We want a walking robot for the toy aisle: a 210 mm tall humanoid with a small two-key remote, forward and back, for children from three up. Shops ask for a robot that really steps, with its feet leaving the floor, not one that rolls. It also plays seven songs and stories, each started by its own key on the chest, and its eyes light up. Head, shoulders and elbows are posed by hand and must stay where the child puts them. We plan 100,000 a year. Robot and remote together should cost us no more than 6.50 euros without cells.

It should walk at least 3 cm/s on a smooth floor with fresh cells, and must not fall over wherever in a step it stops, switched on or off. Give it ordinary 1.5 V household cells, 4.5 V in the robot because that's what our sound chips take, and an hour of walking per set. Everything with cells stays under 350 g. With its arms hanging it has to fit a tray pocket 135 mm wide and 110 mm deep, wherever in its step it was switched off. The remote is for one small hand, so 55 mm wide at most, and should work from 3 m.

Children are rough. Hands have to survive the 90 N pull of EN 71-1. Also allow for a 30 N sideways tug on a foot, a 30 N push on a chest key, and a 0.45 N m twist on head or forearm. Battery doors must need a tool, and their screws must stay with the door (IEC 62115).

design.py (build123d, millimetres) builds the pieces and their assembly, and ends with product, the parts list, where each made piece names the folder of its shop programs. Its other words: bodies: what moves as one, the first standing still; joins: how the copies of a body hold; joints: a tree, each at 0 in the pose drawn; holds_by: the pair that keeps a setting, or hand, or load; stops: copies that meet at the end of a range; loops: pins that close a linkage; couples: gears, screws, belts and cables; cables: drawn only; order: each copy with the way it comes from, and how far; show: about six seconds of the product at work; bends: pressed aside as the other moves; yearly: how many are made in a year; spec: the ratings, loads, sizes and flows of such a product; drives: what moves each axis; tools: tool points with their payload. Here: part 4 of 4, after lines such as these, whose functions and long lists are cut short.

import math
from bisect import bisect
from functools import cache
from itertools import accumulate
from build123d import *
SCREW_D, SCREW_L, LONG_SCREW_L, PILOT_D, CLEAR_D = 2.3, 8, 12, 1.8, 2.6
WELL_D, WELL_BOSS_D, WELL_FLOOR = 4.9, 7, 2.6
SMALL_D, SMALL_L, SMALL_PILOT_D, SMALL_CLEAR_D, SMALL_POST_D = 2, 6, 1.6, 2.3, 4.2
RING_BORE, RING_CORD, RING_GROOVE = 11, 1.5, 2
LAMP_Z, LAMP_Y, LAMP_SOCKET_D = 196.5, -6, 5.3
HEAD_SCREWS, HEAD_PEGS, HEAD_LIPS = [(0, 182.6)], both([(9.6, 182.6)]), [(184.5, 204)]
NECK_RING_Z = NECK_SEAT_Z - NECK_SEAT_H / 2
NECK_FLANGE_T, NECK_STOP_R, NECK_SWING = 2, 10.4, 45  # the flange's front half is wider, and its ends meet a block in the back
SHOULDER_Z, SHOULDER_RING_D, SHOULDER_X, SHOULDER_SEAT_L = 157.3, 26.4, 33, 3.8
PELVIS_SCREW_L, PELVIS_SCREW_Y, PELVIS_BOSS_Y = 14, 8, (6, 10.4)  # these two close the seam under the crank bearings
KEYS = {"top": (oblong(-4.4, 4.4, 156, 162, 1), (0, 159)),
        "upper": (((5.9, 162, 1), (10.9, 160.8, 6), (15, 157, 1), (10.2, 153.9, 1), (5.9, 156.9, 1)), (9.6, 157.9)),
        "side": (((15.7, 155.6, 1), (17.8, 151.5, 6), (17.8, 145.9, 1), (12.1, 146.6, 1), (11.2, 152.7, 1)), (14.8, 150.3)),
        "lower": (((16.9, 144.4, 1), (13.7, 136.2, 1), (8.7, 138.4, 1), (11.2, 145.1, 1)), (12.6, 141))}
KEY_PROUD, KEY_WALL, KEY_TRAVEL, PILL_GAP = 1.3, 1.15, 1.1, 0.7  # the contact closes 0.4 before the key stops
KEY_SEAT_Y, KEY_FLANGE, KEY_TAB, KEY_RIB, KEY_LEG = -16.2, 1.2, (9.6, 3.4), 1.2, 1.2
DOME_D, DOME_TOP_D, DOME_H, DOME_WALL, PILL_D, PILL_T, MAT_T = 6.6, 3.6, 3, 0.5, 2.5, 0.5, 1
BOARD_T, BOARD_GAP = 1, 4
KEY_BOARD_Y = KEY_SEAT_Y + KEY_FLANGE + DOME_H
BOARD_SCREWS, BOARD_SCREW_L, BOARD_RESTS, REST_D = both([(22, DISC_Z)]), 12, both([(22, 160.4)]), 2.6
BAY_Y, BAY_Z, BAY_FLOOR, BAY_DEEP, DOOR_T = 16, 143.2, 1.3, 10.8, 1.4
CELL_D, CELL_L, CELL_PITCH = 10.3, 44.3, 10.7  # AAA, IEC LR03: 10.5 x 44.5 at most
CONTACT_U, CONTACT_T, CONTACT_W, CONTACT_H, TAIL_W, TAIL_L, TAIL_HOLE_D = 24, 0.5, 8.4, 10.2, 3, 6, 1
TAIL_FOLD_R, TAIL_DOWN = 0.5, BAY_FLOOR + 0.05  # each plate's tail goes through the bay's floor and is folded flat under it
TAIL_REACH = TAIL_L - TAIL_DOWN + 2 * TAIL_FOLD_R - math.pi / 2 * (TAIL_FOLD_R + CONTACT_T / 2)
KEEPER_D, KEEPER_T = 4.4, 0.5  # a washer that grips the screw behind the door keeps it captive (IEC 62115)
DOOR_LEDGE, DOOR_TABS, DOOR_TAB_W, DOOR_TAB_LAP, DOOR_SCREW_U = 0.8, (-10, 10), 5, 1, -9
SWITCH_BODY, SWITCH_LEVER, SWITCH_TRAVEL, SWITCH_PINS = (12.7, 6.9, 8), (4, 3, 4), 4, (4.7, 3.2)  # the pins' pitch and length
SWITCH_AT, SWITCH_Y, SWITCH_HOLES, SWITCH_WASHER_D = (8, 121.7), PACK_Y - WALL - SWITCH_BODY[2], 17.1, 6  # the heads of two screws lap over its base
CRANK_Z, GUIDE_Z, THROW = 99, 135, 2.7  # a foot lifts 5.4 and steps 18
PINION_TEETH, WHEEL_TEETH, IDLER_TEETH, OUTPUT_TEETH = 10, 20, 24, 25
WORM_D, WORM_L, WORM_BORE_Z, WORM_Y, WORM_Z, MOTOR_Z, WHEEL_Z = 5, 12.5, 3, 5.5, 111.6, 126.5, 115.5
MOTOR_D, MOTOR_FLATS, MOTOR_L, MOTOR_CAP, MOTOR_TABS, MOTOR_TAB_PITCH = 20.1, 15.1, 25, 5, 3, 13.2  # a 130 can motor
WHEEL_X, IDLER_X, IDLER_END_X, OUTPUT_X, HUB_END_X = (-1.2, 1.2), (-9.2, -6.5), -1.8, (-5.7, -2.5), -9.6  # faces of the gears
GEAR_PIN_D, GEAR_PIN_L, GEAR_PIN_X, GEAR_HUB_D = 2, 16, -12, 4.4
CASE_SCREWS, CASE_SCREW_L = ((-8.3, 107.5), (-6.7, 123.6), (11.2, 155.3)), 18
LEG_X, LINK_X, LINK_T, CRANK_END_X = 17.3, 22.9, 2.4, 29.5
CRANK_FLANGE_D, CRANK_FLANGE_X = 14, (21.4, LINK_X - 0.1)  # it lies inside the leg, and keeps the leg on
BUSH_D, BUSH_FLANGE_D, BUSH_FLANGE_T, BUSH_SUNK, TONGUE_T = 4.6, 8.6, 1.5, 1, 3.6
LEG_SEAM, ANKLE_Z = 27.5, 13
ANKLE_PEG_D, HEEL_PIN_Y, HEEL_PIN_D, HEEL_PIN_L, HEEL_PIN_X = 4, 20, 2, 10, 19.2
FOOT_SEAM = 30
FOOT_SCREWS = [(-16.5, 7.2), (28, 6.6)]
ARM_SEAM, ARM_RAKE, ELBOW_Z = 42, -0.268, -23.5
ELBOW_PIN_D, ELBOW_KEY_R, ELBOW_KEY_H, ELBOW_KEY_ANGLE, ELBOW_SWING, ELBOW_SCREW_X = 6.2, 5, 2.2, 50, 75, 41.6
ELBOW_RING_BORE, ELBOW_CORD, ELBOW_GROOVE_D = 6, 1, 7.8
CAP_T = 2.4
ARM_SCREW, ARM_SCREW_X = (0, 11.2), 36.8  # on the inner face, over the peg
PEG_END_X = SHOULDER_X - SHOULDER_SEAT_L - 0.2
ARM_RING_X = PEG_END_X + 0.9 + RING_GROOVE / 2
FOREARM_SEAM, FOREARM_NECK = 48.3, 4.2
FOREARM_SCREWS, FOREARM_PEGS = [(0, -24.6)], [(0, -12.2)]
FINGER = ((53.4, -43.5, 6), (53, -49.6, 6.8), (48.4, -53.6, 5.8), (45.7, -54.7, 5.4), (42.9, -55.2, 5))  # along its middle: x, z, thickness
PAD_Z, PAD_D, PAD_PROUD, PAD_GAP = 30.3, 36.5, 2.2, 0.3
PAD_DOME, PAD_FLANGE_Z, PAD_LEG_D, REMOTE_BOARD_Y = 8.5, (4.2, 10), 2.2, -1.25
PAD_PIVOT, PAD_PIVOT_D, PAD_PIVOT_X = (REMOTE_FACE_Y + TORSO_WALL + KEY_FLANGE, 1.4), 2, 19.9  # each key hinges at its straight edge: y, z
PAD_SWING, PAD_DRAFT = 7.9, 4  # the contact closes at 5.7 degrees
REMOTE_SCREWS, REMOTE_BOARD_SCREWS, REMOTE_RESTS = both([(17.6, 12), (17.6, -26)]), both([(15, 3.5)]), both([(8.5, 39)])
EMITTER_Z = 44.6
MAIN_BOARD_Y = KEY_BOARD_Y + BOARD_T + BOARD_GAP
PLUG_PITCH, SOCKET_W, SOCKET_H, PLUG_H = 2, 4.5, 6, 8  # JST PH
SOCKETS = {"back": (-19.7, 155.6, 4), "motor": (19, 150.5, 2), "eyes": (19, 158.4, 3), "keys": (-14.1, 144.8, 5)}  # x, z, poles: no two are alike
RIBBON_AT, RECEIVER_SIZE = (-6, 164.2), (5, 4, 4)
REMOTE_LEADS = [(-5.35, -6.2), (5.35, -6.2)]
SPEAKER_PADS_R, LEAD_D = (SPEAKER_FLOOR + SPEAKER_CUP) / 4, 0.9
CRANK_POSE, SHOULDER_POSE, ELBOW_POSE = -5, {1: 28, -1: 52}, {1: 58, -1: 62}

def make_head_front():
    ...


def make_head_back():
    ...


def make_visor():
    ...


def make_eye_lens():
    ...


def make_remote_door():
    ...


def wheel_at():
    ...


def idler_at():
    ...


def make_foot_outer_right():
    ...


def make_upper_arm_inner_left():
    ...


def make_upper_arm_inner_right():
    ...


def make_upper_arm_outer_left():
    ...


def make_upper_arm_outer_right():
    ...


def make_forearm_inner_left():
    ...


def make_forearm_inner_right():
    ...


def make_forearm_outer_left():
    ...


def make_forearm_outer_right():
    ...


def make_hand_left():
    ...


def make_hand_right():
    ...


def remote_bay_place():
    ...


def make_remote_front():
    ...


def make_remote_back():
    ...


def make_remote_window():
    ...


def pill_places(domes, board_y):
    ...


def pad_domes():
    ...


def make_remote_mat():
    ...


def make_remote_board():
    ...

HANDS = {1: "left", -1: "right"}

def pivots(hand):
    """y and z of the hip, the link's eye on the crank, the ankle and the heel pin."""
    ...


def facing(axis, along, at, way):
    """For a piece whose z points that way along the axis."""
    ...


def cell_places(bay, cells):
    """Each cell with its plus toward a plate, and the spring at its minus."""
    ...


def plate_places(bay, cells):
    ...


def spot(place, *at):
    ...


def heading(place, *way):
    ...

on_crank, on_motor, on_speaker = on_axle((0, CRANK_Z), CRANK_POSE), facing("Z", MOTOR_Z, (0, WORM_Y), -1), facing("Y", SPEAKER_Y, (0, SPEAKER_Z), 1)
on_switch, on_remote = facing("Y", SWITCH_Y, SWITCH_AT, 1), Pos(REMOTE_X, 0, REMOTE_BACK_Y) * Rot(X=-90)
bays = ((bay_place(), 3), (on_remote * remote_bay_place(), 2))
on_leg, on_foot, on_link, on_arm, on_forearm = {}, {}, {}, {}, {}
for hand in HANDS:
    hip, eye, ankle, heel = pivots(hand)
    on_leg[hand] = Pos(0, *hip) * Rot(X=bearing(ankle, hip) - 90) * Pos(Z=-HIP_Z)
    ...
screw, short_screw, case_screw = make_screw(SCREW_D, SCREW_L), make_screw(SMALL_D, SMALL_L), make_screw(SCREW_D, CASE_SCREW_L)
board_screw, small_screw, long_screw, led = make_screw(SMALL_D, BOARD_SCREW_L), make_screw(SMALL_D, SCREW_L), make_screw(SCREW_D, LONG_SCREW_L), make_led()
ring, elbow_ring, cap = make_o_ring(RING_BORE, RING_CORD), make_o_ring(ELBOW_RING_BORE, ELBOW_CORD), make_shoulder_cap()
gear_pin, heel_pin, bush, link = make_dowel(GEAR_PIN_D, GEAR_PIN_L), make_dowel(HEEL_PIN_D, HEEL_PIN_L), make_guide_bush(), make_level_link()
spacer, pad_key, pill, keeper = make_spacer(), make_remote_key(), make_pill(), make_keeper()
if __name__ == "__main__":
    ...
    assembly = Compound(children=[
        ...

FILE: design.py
        on_foot[-1] * make_foot_outer_right(),  # Foot outer right-1
        *[on_foot[hand] * facing("X", hand * (FOOT_SEAM - WELL_FLOOR), at, -hand) * screw for hand in HANDS for at in FOOT_SCREWS],  # Foot screw
        *[on_foot[hand] * facing("X", hand * HEEL_PIN_X, (HEEL_PIN_Y, ANKLE_Z), hand) * heel_pin for hand in HANDS],  # Heel pin
        Pos() * make_head_front(),  # Head front-1
        Pos() * make_head_back(),  # Head back-1
        Pos() * make_visor(),  # Visor-1
        Pos() * make_eye_lens(),  # Eye lens-1
        facing("Y", LAMP_Y + 1, (0, LAMP_Z), -1) * led,  # Eye lamp-1
        facing("Y", WELL_FLOOR, HEAD_SCREWS[0], 1) * screw,  # Head screw-1
        Pos(Z=NECK_RING_Z) * ring,  # Neck ring-1
        on_arm[1] * make_upper_arm_inner_left(),  # Upper arm inner left-1
        on_arm[1] * make_upper_arm_outer_left(),  # Upper arm outer left-1
        on_arm[-1] * make_upper_arm_inner_right(),  # Upper arm inner right-1
        on_arm[-1] * make_upper_arm_outer_right(),  # Upper arm outer right-1
        *[on_arm[hand] * facing("X", hand * ARM_RING_X, (0, 0), hand) * ring for hand in HANDS],  # Shoulder ring
        *[on_arm[hand] * facing("X", hand * PEG_END_X, (0, 0), hand) * cap for hand in HANDS],  # Shoulder cap
        *[on_arm[hand] * facing("X", hand * (PEG_END_X - CAP_T), (0, 0), -hand) * long_screw for hand in HANDS],  # Shoulder screw
        *[on_arm[hand] * facing("X", hand * ELBOW_SCREW_X, (0, ELBOW_Z), -hand) * small_screw for hand in HANDS],  # Elbow screw
        *[on_arm[hand] * facing("X", hand * ARM_SCREW_X, ARM_SCREW, -hand) * short_screw for hand in HANDS],  # Arm screw
        on_forearm[1] * make_forearm_inner_left(),  # Forearm inner left-1
        on_forearm[1] * make_forearm_outer_left(),  # Forearm outer left-1
        on_forearm[1] * make_hand_left(),  # Hand left-1
        on_forearm[-1] * make_forearm_inner_right(),  # Forearm inner right-1
        on_forearm[-1] * make_forearm_outer_right(),  # Forearm outer right-1
        on_forearm[-1] * make_hand_right(),  # Hand right-1
        *[on_forearm[hand] * facing("X", hand * FOREARM_SEAM, (0, 0), hand) * elbow_ring for hand in HANDS],  # Elbow ring
        *[on_forearm[hand] * facing("X", hand * (FOREARM_SEAM - WELL_FLOOR), FOREARM_SCREWS[0], -hand) * screw for hand in HANDS],  # Forearm screw
        on_remote * make_remote_front(),  # Remote front-1
        on_remote * make_remote_back(),  # Remote back-1
        *[on_remote * Pos(Z=PAD_Z) * Rot(Y=angle) * pad_key for angle in (0, 180)],  # Remote key
        on_remote * make_remote_window(),  # Remote window-1
        on_remote * make_remote_mat(),  # Remote mat-1
        *[on_remote * place * pill for place in pill_places(pad_domes(), REMOTE_BOARD_Y)],  # Carbon pill
        on_remote * facing("Y", REMOTE_BOARD_Y + BOARD_T, (0, 0), -1) * make_remote_board(),  # Remote board-1
        on_remote * Pos(Z=EMITTER_Z) * led,  # Infrared emitter-1
        *[on_remote * facing("Y", REMOTE_BOARD_Y + BOARD_T, at, 1) * short_screw for at in REMOTE_BOARD_SCREWS],  # Remote board screw
        *[on_remote * facing("Y", WELL_FLOOR, at, 1) * screw for at in REMOTE_SCREWS],  # Remote screw
        on_remote * remote_bay_place() * make_remote_door(),  # Remote door-1
    ])


# ---------------------------------------------------------------- the product

X, Y, Z = [1, 0, 0], [0, 1, 0], [0, 0, 1]
WHITE, BLACK = "#f2f2f0 plastic", "#16161a plastic"
KEY_NAMES = ["Top key", *(f"{name} key {side}" for name in ("Upper", "Side", "Lower") for side in HANDS.values())]
KEY_PLACES = [(hand * x, z) for _, (x, z) in KEYS.values() for hand in HANDS if x or hand > 0]
PILLS = {"Key mat-1": [f"Carbon pill-{n}" for n in range(1, 8)], "Remote mat-1": ["Carbon pill-8", "Carbon pill-9"]}
PLATES = {"Torso back-1": ["Terminal plate-1", "Terminal plate-2", "Link plate-1", "Link plate-2"], "Remote back-1": ["Terminal plate-3", "Terminal plate-4", "Link plate-3"]}
SPEAKER = "small loudspeaker 28 x 5, 8 ohm, 0.5 W"
MOTOR = "small brushed DC motor 130, 6 V, 12500 rpm, knurled shaft"
SWITCH = "slide switch SPDT, 12.7 x 6.9, 4 mm travel, lever 4, 3 A"
PLUGS = {"motor": ("Socket", "Plug"), "eyes": ("Eye socket", "Eye plug"), "back": ("Back socket", "Back plug"), "keys": ("Ribbon socket", "Ribbon plug")}


def made(material, finish, *names, **more):
    return {name: {"folder": name.lower().replace(" ", "_"), "material": material, "finish": finish, **more} for name in names}


def bought(what, *names, **more):
    return {name: {"bought": what, **more} for name in names}


def paired(*names):
    return [f"{name} {side}" for name in names for side in HANDS.values()]


def copies(name, *numbers):
    return [f"{name}-{n}" for n in numbers]


def times(way, k):
    return [k * v for v in way]


def put(names, way=None, travel=40, **more):
    return {"put": [names] if isinstance(names, str) else names, **({"from": way, "travel": travel} if way else {}), **more}


def lead(colour, *points, into=(0, -1, 0)):
    """A lead through points (body, place) or, on the torso, places alone; into is the way it enters its plug or pad."""
    points = [p if isinstance(p[0], str) else ("torso", p) for p in points]
    runs = [(Vector(*b) - Vector(*a)).normalized() for (_, a), (_, b) in zip(points, points[1:])]
    ways = [runs[0], *(a + b for a, b in zip(runs, runs[1:])), Vector(*into) if into else runs[-1]]
    return {"d": LEAD_D, "finish": f"{colour} plastic", "through": [[name, list(at), [round(v, 3) for v in way.normalized()]] for (name, at), way in zip(points, ways)]}


def pole(name, k, up, back=0):
    """Lead k's way into that plug: a point so far above and behind its hole, then the hole."""
    x, z, poles = SOCKETS[name]
    y, z = MAIN_BOARD_Y + BOARD_T + PLUG_H, z + (k - (poles - 1) / 2) * PLUG_PITCH
    return (x, y + back, z + up), (x, y, z)


def slack(k):
    """The loop that lead k from the back half makes beside the gear case, on its way to the four-way plug."""
    step = k - 1
    return [(-15 + step, 12.4, 141), (-14.4 + step, 12.6, 154 + step * 0.4), (-18, 12, 159.4 + step), (-21.6 - step * 0.4, 11.4 - step * 0.6, 153), (-23.4 - step, 10, 146),
            (-21.6 - step * 0.4, 8.6, 142 - step), (-19, 7.8 + step, 146), *pole("back", k, -1.6, 3.8 + step * 0.6)]


def tail(bay, cells, k):
    """The solder hole of a bay's plus (0) or minus (-1) terminal."""
    return spot(plate_places(bay, cells)[k], 0, -TAIL_DOWN - CONTACT_T, TAIL_W / 2 - TAIL_REACH)


def switch_pin(k):
    return spot(on_switch, k * SWITCH_PINS[0], 0, 0.5 - SWITCH_PINS[1])


def door_step(name, bay, cells):
    """The door's tabs go under the lip, then it swings shut."""
    hinge = {"at": spot(bay, 0, BAY_DEEP + DOOR_T, cells * CELL_PITCH / 2 + DOOR_LEDGE), "axis": heading(bay, *X), "angle": 15}
    return put(name, turn=hinge, path=[heading(bay, 0, 0.8, -2.6), heading(bay, 0, 20, 0)])


def limb_bodies(hand):
    side, n = HANDS[hand], 1 if hand > 0 else 2
    own = lambda *names: [f"{name} {side}-1" for name in names]
    return {f"{side} leg": own("Leg inner", "Leg outer", "Thigh panel", "Shin panel") + copies("Leg screw", 2 * n - 1, 2 * n),
            f"{side} foot": own("Foot inner", "Foot outer") + copies("Foot screw", 2 * n - 1, 2 * n) + copies("Heel pin", n),
            f"{side} link": copies("Level link", n),
            f"{side} upper arm": own("Upper arm inner", "Upper arm outer") + [f"{name}-{n}" for name in ("Shoulder ring", "Shoulder cap", "Shoulder screw", "Elbow screw", "Arm screw")],
            f"{side} forearm": own("Forearm inner", "Forearm outer", "Hand") + [f"{name}-{n}" for name in ("Elbow ring", "Forearm screw")]}


def limb_joints(hand):
    side, n, (hip, eye, ankle, _) = HANDS[hand], 1 if hand > 0 else 2, pivots(hand)
    hinge = lambda name, on, moves, at, **more: {"name": f"{side} {name}", "type": "hinge", "on": on, "moves": f"{side} {moves}", "at": at, "axis": X, **more}
    return [hinge("hip", "crank", "leg", [hand * (LEG_X + CRANK_FLANGE_X[0]) / 2, *hip]),
            hinge("ankle", f"{side} leg", "foot", [hand * FOOT_SEAM, *ankle]),
            hinge("link", "crank", "link", [hand * (LINK_X + LINK_T / 2), *eye]),
            hinge("shoulder", "torso", "upper arm", [hand * ARM_RING_X, 0, SHOULDER_Z], holds_by=[f"Shoulder ring-{n}", "Torso front-1"]),
            hinge("elbow", f"{side} upper arm", "forearm", spot(on_forearm[hand], hand * FOREARM_SEAM, 0, 0), range=[ELBOW_POSE[hand] - ELBOW_SWING, ELBOW_POSE[hand]],
                  holds_by=[f"Elbow ring-{n}", f"Upper arm outer {side}-1"])]


def limb_loops(hand):
    side, heel = HANDS[hand], pivots(hand)[-1]
    return [{"between": [f"{side} leg", "torso"], "type": "slot", "at": [hand * (LEG_X + TONGUE_T / 2), 0, GUIDE_Z], "axis": X, "along": heading(on_leg[hand], *Z)},
            {"between": [f"{side} link", f"{side} foot"], "at": [hand * (LINK_X + LINK_T / 2), *heel], "axis": X}]


def limb_groups(hand):
    side, n = HANDS[hand], 1 if hand > 0 else 2
    own, outer, inner = lambda name: f"{name} {side}-1", times(X, hand), times(X, -hand)
    return [{"group": f"{side} sole", "steps": [put(own("Foot inner")), put(f"Heel pin-{n}", outer)]},
            {"group": f"{side} leg", "steps": [  # the crank and its link are laid into the open leg
                put(own("Leg inner")), put(own("Crank"), outer), put([own("Thigh panel"), own("Shin panel")], outer), put(f"Level link-{n}", outer), put(own("Leg outer"), outer),
                put(copies("Leg screw", 2 * n - 1, 2 * n), inner), put(f"@{side} sole", inner, 60), put(own("Foot outer"), outer), put(copies("Foot screw", 2 * n - 1, 2 * n), inner, 60)]},
            {"group": f"{side} forearm", "steps": [
                put(own("Forearm outer")), put(own("Hand"), inner), put(f"Elbow ring-{n}", inner), put(own("Forearm inner"), inner), put(f"Forearm screw-{n}", inner)]},
            {"group": f"{side} arm", "steps": [
                put(own("Upper arm outer")), put(f"@{side} forearm", inner), put(own("Upper arm inner"), inner), put([f"Elbow screw-{n}", f"Arm screw-{n}"], inner),
                put(f"Shoulder ring-{n}", inner), put(f"Shoulder cap-{n}", inner), put(f"Shoulder screw-{n}", inner)]}]


front, rear, remote_rear = times(Y, -1), Y, heading(on_remote, *Y)

product = {
    "name": "Remote-controlled walking toy robot",
    "yearly": 100000,
    "pieces": {
        **made("ABS", WHITE, "Torso front", "Torso back", "Level link", "Battery door", "Head front", "Head back", "Remote front", "Remote back", "Remote key", "Remote door",
               *paired("Gear case", "Leg inner", "Leg outer", "Foot inner", "Foot outer", "Upper arm inner", "Upper arm outer", "Forearm inner", "Forearm outer")),
        **made("ABS", BLACK, "Visor", "Belly cover", *KEY_NAMES, *paired("Thigh panel", "Shin panel")),
        **made("ABS", "#1c0d3c plastic", "Remote window"),
        **made("PS", "#f4f7fa plastic", "Eye lens", "Chest disc"),  # milky: lamplight and infrared pass
        **made("PC", "#140a12 plastic", "Light guide"),  # dyed black, clear to infrared
        **made("TPE", WHITE, *paired("Hand")),
        **made("acetal (POM)", "#ece8dc plastic", "Worm", "Idler gear", "Clutch ring", "Guide bush", "Shoulder cap", *paired("Crank")),
        **made("PA6", "#e6dfc8 plastic", "Worm wheel", "Output gear"),
        **made("silicone", "#c9cccf plastic", "Key mat", "Remote mat"),
        **made("cold-heading steel C10C", "steel", "Crankshaft"),
        **made("steel DC01", "nickel", "Terminal plate", "Link plate", set=True),
        **made("spring steel", "nickel", "Cell spring"),
        **made("spring steel", "steel", "Clutch spring"),
        **made("FR4", "green", "Key board", "Main board", "Remote board"),
        **bought(f"TAPPING {SCREW_D}x{SCREW_L}", "Torso screw", "Head screw", "Forearm screw", "Leg screw", "Foot screw", "Remote screw"),
        **bought(f"TAPPING {SMALL_D}x{SMALL_L}", "Belly screw", "Arm screw", "Remote board screw"),
        **bought(f"washer-head tapping screw {SMALL_D} x {SMALL_L}, head {SWITCH_WASHER_D}", "Switch screw", material="steel", finish="zinc steel", grams=0.3,
                 threads=[{"male": True, "d": SMALL_D, "pitch": -0.6, "from": [0, 0, 0], "to": [0, 0, -SMALL_L]}]),
        **bought(f"TAPPING {SMALL_D}x{SCREW_L}", "Elbow screw", "Waist screw", "Door screw"),
        **bought(f"TAPPING {SMALL_D}x{PELVIS_SCREW_L}", "Pelvis screw"),
        **bought(f"TAPPING {SCREW_D}x{LONG_SCREW_L}", "Guide screw", "Shoulder screw"),
        **bought(f"TAPPING {SMALL_D}x{BOARD_SCREW_L}", "Board screw"),
        **bought(f"TAPPING {SCREW_D}x{CASE_SCREW_L}", "Case screw"),
        **bought(f"ISO2338 {GEAR_PIN_D}x{GEAR_PIN_L}", "Gear pin"),
        **bought(f"ISO2338 {HEEL_PIN_D}x{HEEL_PIN_L}", "Heel pin"),
        **bought(f"retaining washer for a {SMALL_D} mm screw, {KEEPER_D} x {KEEPER_T}, nylon", "Retaining washer", material="PA6", finish="white plastic", grams=0.01),
        **bought(f"keypad contact pill {PILL_D} x {PILL_T}, conductive carbon rubber, 100 ohm", "Carbon pill", material="carbon-filled silicone", finish="black rubber", grams=0.003),
        **bought(f"ORING {RING_BORE}x{RING_CORD}", "Neck ring", "Shoulder ring"),
        **bought(f"ORING {ELBOW_RING_BORE}x{ELBOW_CORD}", "Elbow ring"),
        **bought("CELL AAA", "Cell", grams=11.5),
        **bought("LED 3", "Eye lamp", "Infrared emitter"),
        **bought("round spacer M2 x 4, bore 2.2, outside 4, nylon", "Board spacer", material="PA6", finish="white plastic", grams=0.04),
        **bought("infrared receiver IRM-H638T, 38 kHz, 2.7 to 5.5 V", "Infrared receiver", material="epoxy", finish="black plastic", grams=0.1),
        **{name: {"bought": what, "material": "PA6", "finish": "white plastic", "grams": 0.05 * poles} for key, (_, _, poles) in SOCKETS.items()
           for name, what in zip(PLUGS[key], (f"socket JST B{poles}B-PH-K, {poles} poles, 2 A", f"plug JST PHR-{poles}, {poles} poles, 2 A"))},
        **bought(SWITCH, "Switch", material="steel", finish="nickel", grams=1.54),
        **bought(SWITCH, "Switch lever", material="acetal (POM)", finish="black plastic", grams=0.3),
        **bought(MOTOR, "Motor", material="steel", finish="zinc steel", grams=16.6),
        **bought(MOTOR, "Motor shaft", material="steel", finish="steel", grams=0.27),
        **bought(SPEAKER, "Speaker basket", material="zinc steel", finish="zinc steel", grams=5.2),
        **bought(SPEAKER, "Speaker cone", material="polyester film", finish="black", grams=0.16, flexible=True),
        **bought(SPEAKER, "Speaker gasket", material="grey board", finish="grey", grams=0.08),
        **bought(SPEAKER, "Speaker terminals", material="epoxy board with solder pads", finish="green", grams=0.03),
    },
    "bodies": {
        "torso": ["Torso front-1", "Torso back-1"],
        "head": ["Head front-1", "Head back-1", "Visor-1", "Eye lens-1", "Eye lamp-1", "Head screw-1", "Neck ring-1"],
        "crank": ["Crankshaft-1", "Crank left-1", "Crank right-1", "Output gear-1", "Clutch ring-1", "Clutch spring-1"],  # the output gear slips when overloaded
        "idler": ["Idler gear-1"], "wheel": ["Worm wheel-1"], "rotor": ["Motor shaft-1", "Worm-1"],
        **limb_bodies(1), **limb_bodies(-1),
        **{name.lower(): [f"{name}-1"] for name in KEY_NAMES},
        "forward key": ["Remote key-1"], "backward key": ["Remote key-2"], "switch lever": ["Switch lever-1"],
    },
    "joins": [
        ["Worm-1", "Motor shaft-1", "press"], ["Crank left-1", "Crankshaft-1", "press"], ["Crank right-1", "Crankshaft-1", "press"], ["Clutch ring-1", "Crankshaft-1", "press"],
        *([pill, mat, "overmould"] for mat, pills in PILLS.items() for pill in pills),
        *([plate, shell, "stake"] for shell, plates in PLATES.items() for plate in plates),  # their tails are folded over
        ["Eye lamp-1", "Eye lens-1", "glue"], ["Speaker gasket-1", "Torso back-1", "glue"],
        ["Light guide-1", "Chest disc-1", "glue"],  # clear UV acrylic, on the flange
        ["Key mat-1", "Key board-1", "press"], ["Remote mat-1", "Remote board-1", "press"],
        ["Infrared receiver-1", "Key board-1", "solder"], ["Infrared emitter-1", "Remote board-1", "solder"],
        *([f"{socket}-1", "Main board-1", "solder"] for socket, _ in PLUGS.values()),
        *([f"{plug}-1", f"{socket}-1", "press"] for socket, plug in PLUGS.values()),  # held by their contacts and a detent
        *([f"Cell spring-{n}", plate, "solder"] for n, plate in enumerate(["Link plate-1", "Link plate-2", "Terminal plate-2", "Link plate-3", "Terminal plate-4"], 1)),
    ],
    "joints": [
        {"name": "walk", "type": "hinge", "on": "torso", "moves": "crank", "at": [0, 0, CRANK_Z], "axis": X},
        {"name": "idler", "type": "hinge", "on": "torso", "moves": "idler", "at": [IDLER_X[1], *idler_at()], "axis": X},
        {"name": "wheel", "type": "hinge", "on": "torso", "moves": "wheel", "at": [WHEEL_X[0], *wheel_at()], "axis": X},
        {"name": "rotor", "type": "hinge", "on": "torso", "moves": "rotor", "at": [0, WORM_Y, MOTOR_Z], "axis": Z},
        *limb_joints(1), *limb_joints(-1),
        {"name": "neck", "type": "hinge", "on": "torso", "moves": "head", "at": [0, 0, NECK_RING_Z], "axis": Z, "range": [-NECK_SWING, NECK_SWING], "holds_by": ["Neck ring-1", "Torso front-1"]},
        *({"name": name.lower(), "type": "slide", "on": "torso", "moves": name.lower(), "at": [x, KEY_SEAT_Y, z], "axis": Y, "range": [0, KEY_TRAVEL]} for name, (x, z) in zip(KEY_NAMES, KEY_PLACES)),
        *({"name": name, "type": "hinge", "on": "torso", "moves": name, "at": spot(on_remote, 0, PAD_PIVOT[0], PAD_Z + way * PAD_PIVOT[1]), "axis": times(X, -way), "range": [0, PAD_SWING]}
          for name, way in (("forward key", 1), ("backward key", -1))),
        {"name": "power", "type": "slide", "on": "torso", "moves": "switch lever", "at": spot(on_switch, 0, 0, SWITCH_BODY[2]), "axis": X, "range": [-SWITCH_TRAVEL, 0], "holds_by": ["Switch lever-1", "Switch-1"]},
    ],
    "stops": [
        *({"joint": "neck", "at": way * NECK_SWING, "between": ["Head front-1", "Torso back-1"]} for way in (1, -1)),
        *({"joint": f"{side} elbow", "at": ELBOW_POSE[hand] - bent, "between": [f"Forearm outer {side}-1", f"Upper arm outer {side}-1"]} for hand, side in HANDS.items() for bent in (0, ELBOW_SWING)),
        *({"joint": name.lower(), "at": KEY_TRAVEL, "between": [f"{name}-1", "Key board-1"]} for name in KEY_NAMES),
        *({"joint": name, "at": PAD_SWING, "between": [key, "Remote board-1"]} for name, key in zip(("forward key", "backward key"), copies("Remote key", 1, 2))),
    ],
    "loops": [*limb_loops(1), *limb_loops(-1)],
    "couples": [
        {"follows": "idler", "drive": "walk", "ratio": -OUTPUT_TEETH / PINION_TEETH, "between": ["Idler gear-1", "Output gear-1"]},
        {"follows": "wheel", "drive": "idler", "ratio": -IDLER_TEETH / PINION_TEETH, "between": ["Worm wheel-1", "Idler gear-1"]},
        {"follows": "rotor", "drive": "wheel", "ratio": -WHEEL_TEETH, "between": ["Worm-1", "Worm wheel-1"]},
    ],
    "bends": [*(["Key mat-1", f"{name}-1"] for name in KEY_NAMES), *(["Remote mat-1", key] for key in copies("Remote key", 1, 2))],
    # At 4.5 V the motor runs free at 9400 rpm and stalls at 2.7 mN m. Through 120:1 at 35%, walking takes 0.015 N m at about 65 rpm,
    # the rated 0.03 N m leaves 58 rpm, and the clutch slips at 0.075, short of the stall at 0.11
    "drives": [{"joint": "walk", "by": ["Motor-1", "Motor shaft-1"], "rated": 0.03, "peak": 0.075, "speed": 390, "brake": False}],
    "tools": [{"on": f"Hand {side}-1", "at": spot(on_forearm[hand], hand * FINGER[-1][0], 0, FINGER[-1][1]), "payload_kg": 0} for hand, side in HANDS.items()],  # the hands carry nothing
    # Robot's rail: three AAA cells, 4.5 V, through the 3 A slide switch, the four-way plug, a 0.75 A resettable fuse (it trips at 1.5) and a MOSFET against reversed cells;
    #   0.4 A walking with sound, 0.6 A with the clutch slipping, 0.95 A at most when the motor starts with sound
    #   motor: H-bridge on the main board, the two-way plug; speaker, 8 ohm: a transistor through 4.7 ohm, the four-way plug; eye lamp: a chip output through 100 ohm, the three-way plug and the neck
    #   seven keys (a resistor ladder), infrared receiver and chest lamp: on the key board, by the five-way ribbon; the switch is the stop, it cuts the whole rail
    # Remote's rail: two AAA cells, 3 V, through a 0.2 A resettable fuse; 45 mA while the emitter sends
    # The leads to a back half have a loop, so that it can be held open while they are plugged or soldered
    "cables": [
        lead("red", tail(*bays[0], 0), (21.6, 11.8, 130.4), (20.2, 10.8, 125.6), (16.4, 11.4, 122.4), (13.2, 13.4, 121.7), switch_pin(1), into=rear),
        lead("red", switch_pin(0), (6, 13, 122.2), (0, 12.4, 123.4), (-12, 11.6, 123.4), (-18.6, 10.6, 125.6), (-19.4, 11.2, 132), *slack(2)),
        lead("black", tail(*bays[0], -1), (-22.2, 12.5, 150), (-24, 12.2, 139), (-24.6, 9.2, 131.6), (-25.4, 5.6, 136), (-25.4, 5.2, 146), (-23.4, 6.4, 155), (-21.6, 7.2, 159.6), *pole("back", 3, 0.6, 3.4)),
        *(lead(colour, (way * MOTOR_TAB_PITCH / 2, WORM_Y, MOTOR_Z + MOTOR_L + MOTOR_TABS), (way * MOTOR_TAB_PITCH / 2 + 2.6, WORM_Y + 0.8, 157.6 - way * 0.6), (13.4, 8 - way * 0.6, 156.2 - way * 0.6),
               (16.8, 8.6 - way * 0.6, 152.8 + way * 0.4), *pole("motor", k, 0, 3.6)) for colour, k, way in (("red", 1, 1), ("black", 0, -1))),
        *(lead("yellow", spot(on_speaker, way * 1.35, -SPEAKER_PADS_R, -3.9), (way * 1.35 - 2, 11.3, 117.5 + way * 0.6), (-8, 11.2, 120.5 + way * 0.6), (-15, 10.4, 121.8 + way * 0.5),
               (-20 + way * 0.3, 9.4 + way * 0.3, 125.4), (-20.8, 9.8 + way * 0.5, 132), *slack(k)) for k, way in ((0, -1), (1, 1))),
        *(lead(colour, ("head", (way * 1.25, LAMP_Y + 5, LAMP_Z)), ("head", (way * 3.5, 2, 192)), ("head", (way * 5.3, 0.5, 183)), ("head", (way * 1.5, 0, 174)), (way * 1.2, 0, 167),
               (5 + way * 0.6, 2.4, 162.8 + way * 0.6), (12, 6.4 + way * 0.6, 160.4 + way * 0.6), (16.6, 8, 158.2 + way * 1.6), *pole("eyes", k, 0, 3.6)) for colour, k, way in (("blue", 0, -1), ("white", 2, 1))),
        *(lead("grey", (RIBBON_AT[0] - (k - 2) * PLUG_PITCH, KEY_BOARD_Y + BOARD_T, RIBBON_AT[1]), (-7.6 - (k - 2) * 1.3, -6, 163.4), (-11.6 - (k - 2) * 1.1, 1, 161),
               (-14.2 - (k - 2) * 0.3, 6 - (k - 2) * 0.9, 156), *pole("keys", k, 5.2 - (k - 2), 5.2 - (k - 2))) for k in range(5)),
        *(lead(colour, tail(*bays[1], k), *(spot(on_remote, out * x, -4.4, at) for out, at in ((0.8, -40), (1.6, -44), (2.7, -38), (2.5, -26), (2.7, -16), (1.6, -11))),
               spot(on_remote, x, REMOTE_BOARD_Y, z), into=remote_rear)
          for colour, k, (x, z) in zip(("red", "black"), (0, -1), REMOTE_LEADS)),
    ],
    "order": [
        {"group": "motor", "steps": [put(["Motor-1", "Motor shaft-1"]), put("Worm-1", times(Z, -1))]},
        {"group": "crankshaft", "steps": [put("Crankshaft-1"), put("Clutch ring-1", times(X, -1))]},
        {"group": "gearbox", "steps": [
            put("Gear case right-1"), put(copies("Gear pin", 1, 2), X), put("Idler gear-1", X), put("Worm wheel-1", X), put("@motor", X), put("@crankshaft", X, 60),
            put("Output gear-1", X), put("Gear case left-1", X), put(copies("Case screw", 1, 2, 3), times(X, -1))]},
        *limb_groups(1), *limb_groups(-1),
        {"group": "walker", "steps": [  # each leg is pressed on by its crank, whose hub stands out of the hip
            put("@gearbox"), put("@right leg", times(X, -1), 70), put("Clutch spring-1", X), put("@left leg", X, 70),
            *(put(f"{name}-{n}", times(X, hand)) for n, hand in enumerate(HANDS, 1) for name in ("Guide bush", "Guide screw"))]},
        {"group": "head", "steps": [
            put("Head front-1"), put("Visor-1", rear), put("Eye lens-1", rear), put("Eye lamp-1", rear), put("Head back-1", rear), put("Head screw-1", rear),
            put("Neck ring-1", in_place="opened")]},  # it is stretched over the flange
        *({"group": f"{mat} with pills", "steps": [put(f"{mat}-1"), put(PILLS[f"{mat}-1"], way)]} for mat, way in (("Key mat", rear), ("Remote mat", remote_rear))),
        {"group": "key board", "steps": [put("Key board-1"), put("Infrared receiver-1", front), put("@Key mat with pills", front)]},
        {"group": "main board", "steps": [put("Main board-1"), put([f"{socket}-1" for socket, _ in PLUGS.values()], rear)]},
        *({"group": f"contact {n}", "steps": [put(plate), put(f"Cell spring-{n}", heading(place, *Z))]} for n, (plate, place) in enumerate(
            zip(["Link plate-1", "Link plate-2", "Terminal plate-2", "Link plate-3", "Terminal plate-4"], cell_places(*bays[0]) + cell_places(*bays[1])), 1)),
        {"group": "back", "steps": [
            put("Torso back-1"), put("Terminal plate-1", rear), *(put(f"@contact {n}", rear) for n in (1, 2, 3)), put(["Switch-1", "Switch lever-1"], front), put(copies("Switch screw", 1, 2), front),
            put(["Speaker basket-1", "Speaker cone-1", "Speaker gasket-1", "Speaker terminals-1"], front)]},

        {"group": "remote board", "steps": [put("Remote board-1"), put("Infrared emitter-1", remote_rear), put("@Remote mat with pills", times(remote_rear, -1))]},
        {"group": "remote back", "steps": [put("Remote back-1"), put("Terminal plate-3", remote_rear), *(put(f"@contact {n}", remote_rear) for n in (4, 5))]},
        {"group": "remote", "steps": [
            put("Remote front-1"), *(put(name, remote_rear) for name in [*copies("Remote key", 1, 2), "Remote window-1"]), put("@remote board", remote_rear), put(copies("Remote board screw", 1, 2), remote_rear),
            put("@remote back", remote_rear), put(copies("Remote screw", 1, 2, 3, 4), remote_rear), put([*copies("Cell", 4, 5), "Retaining washer-2"], remote_rear),
            door_step("Remote door-1", *bays[1]), put("Door screw-2", remote_rear)]},
        put("Torso front-1"), put("Belly cover-1", front), put("Belly screw-1", rear), put([*(f"{name}-1" for name in KEY_NAMES), "Chest disc-1"], rear),
        put("Light guide-1", rear), put("@key board", rear), put(copies("Board spacer", 1, 2), rear), put("@main board", rear), put(copies("Board screw", 1, 2), rear), put("Ribbon plug-1", rear),
        put("@walker", rear, 60), put("@head", rear), put(["Plug-1", "Eye plug-1", "Back plug-1"], rear), put("@left arm", rear, 80), put("@right arm", rear, 80),
        put("@back", rear, 60), put([f"{name} screw-{n}" for name in ("Torso", "Waist", "Pelvis") for n in (1, 2)], rear),
        put([*copies("Cell", 1, 2, 3), "Retaining washer-1"], rear), door_step("Battery door-1", *bays[0]), put("Door screw-1", rear),
        put("@remote", times(X, -1)),
    ],
    "show": [
        {"move": {"forward key": PAD_SWING}, "seconds": 0.3},
        {"light": True, "seconds": 0.3},
        {"move": {"walk": 720}, "seconds": 2, "steady": True},
        {"move": {"forward key": 0, "neck": 40, "left shoulder": -165, "left elbow": 30, "right shoulder": -70, "right elbow": 45}, "seconds": 1.2},
        {"move": {"backward key": PAD_SWING, "walk": 0, "neck": -40, "left shoulder": -30, "right shoulder": -200}, "seconds": 2, "steady": True},
        {"move": {"backward key": 0, "neck": 0, "left shoulder": 0, "left elbow": 0, "right shoulder": 0, "right elbow": 0}, "seconds": 1},
    ],
    "spec": {"size": [None, None, 210], "grams": 295, "volts": 4.5,
             "loads": [{"on": "Top key-1", "newtons": 30, "way": Y}, *({"joint": name, "newton_metres": 0.45} for name in ("neck", "left elbow")),  # a child's push and twist
                       {"on": "Foot outer left-1", "newtons": 30, "way": X},  # the feet pulled apart
                       {"on": "Hand left-1", "newtons": 90, "way": heading(on_forearm[1], 0, 0, -1)}]},  # the tension test of EN 71-1
}
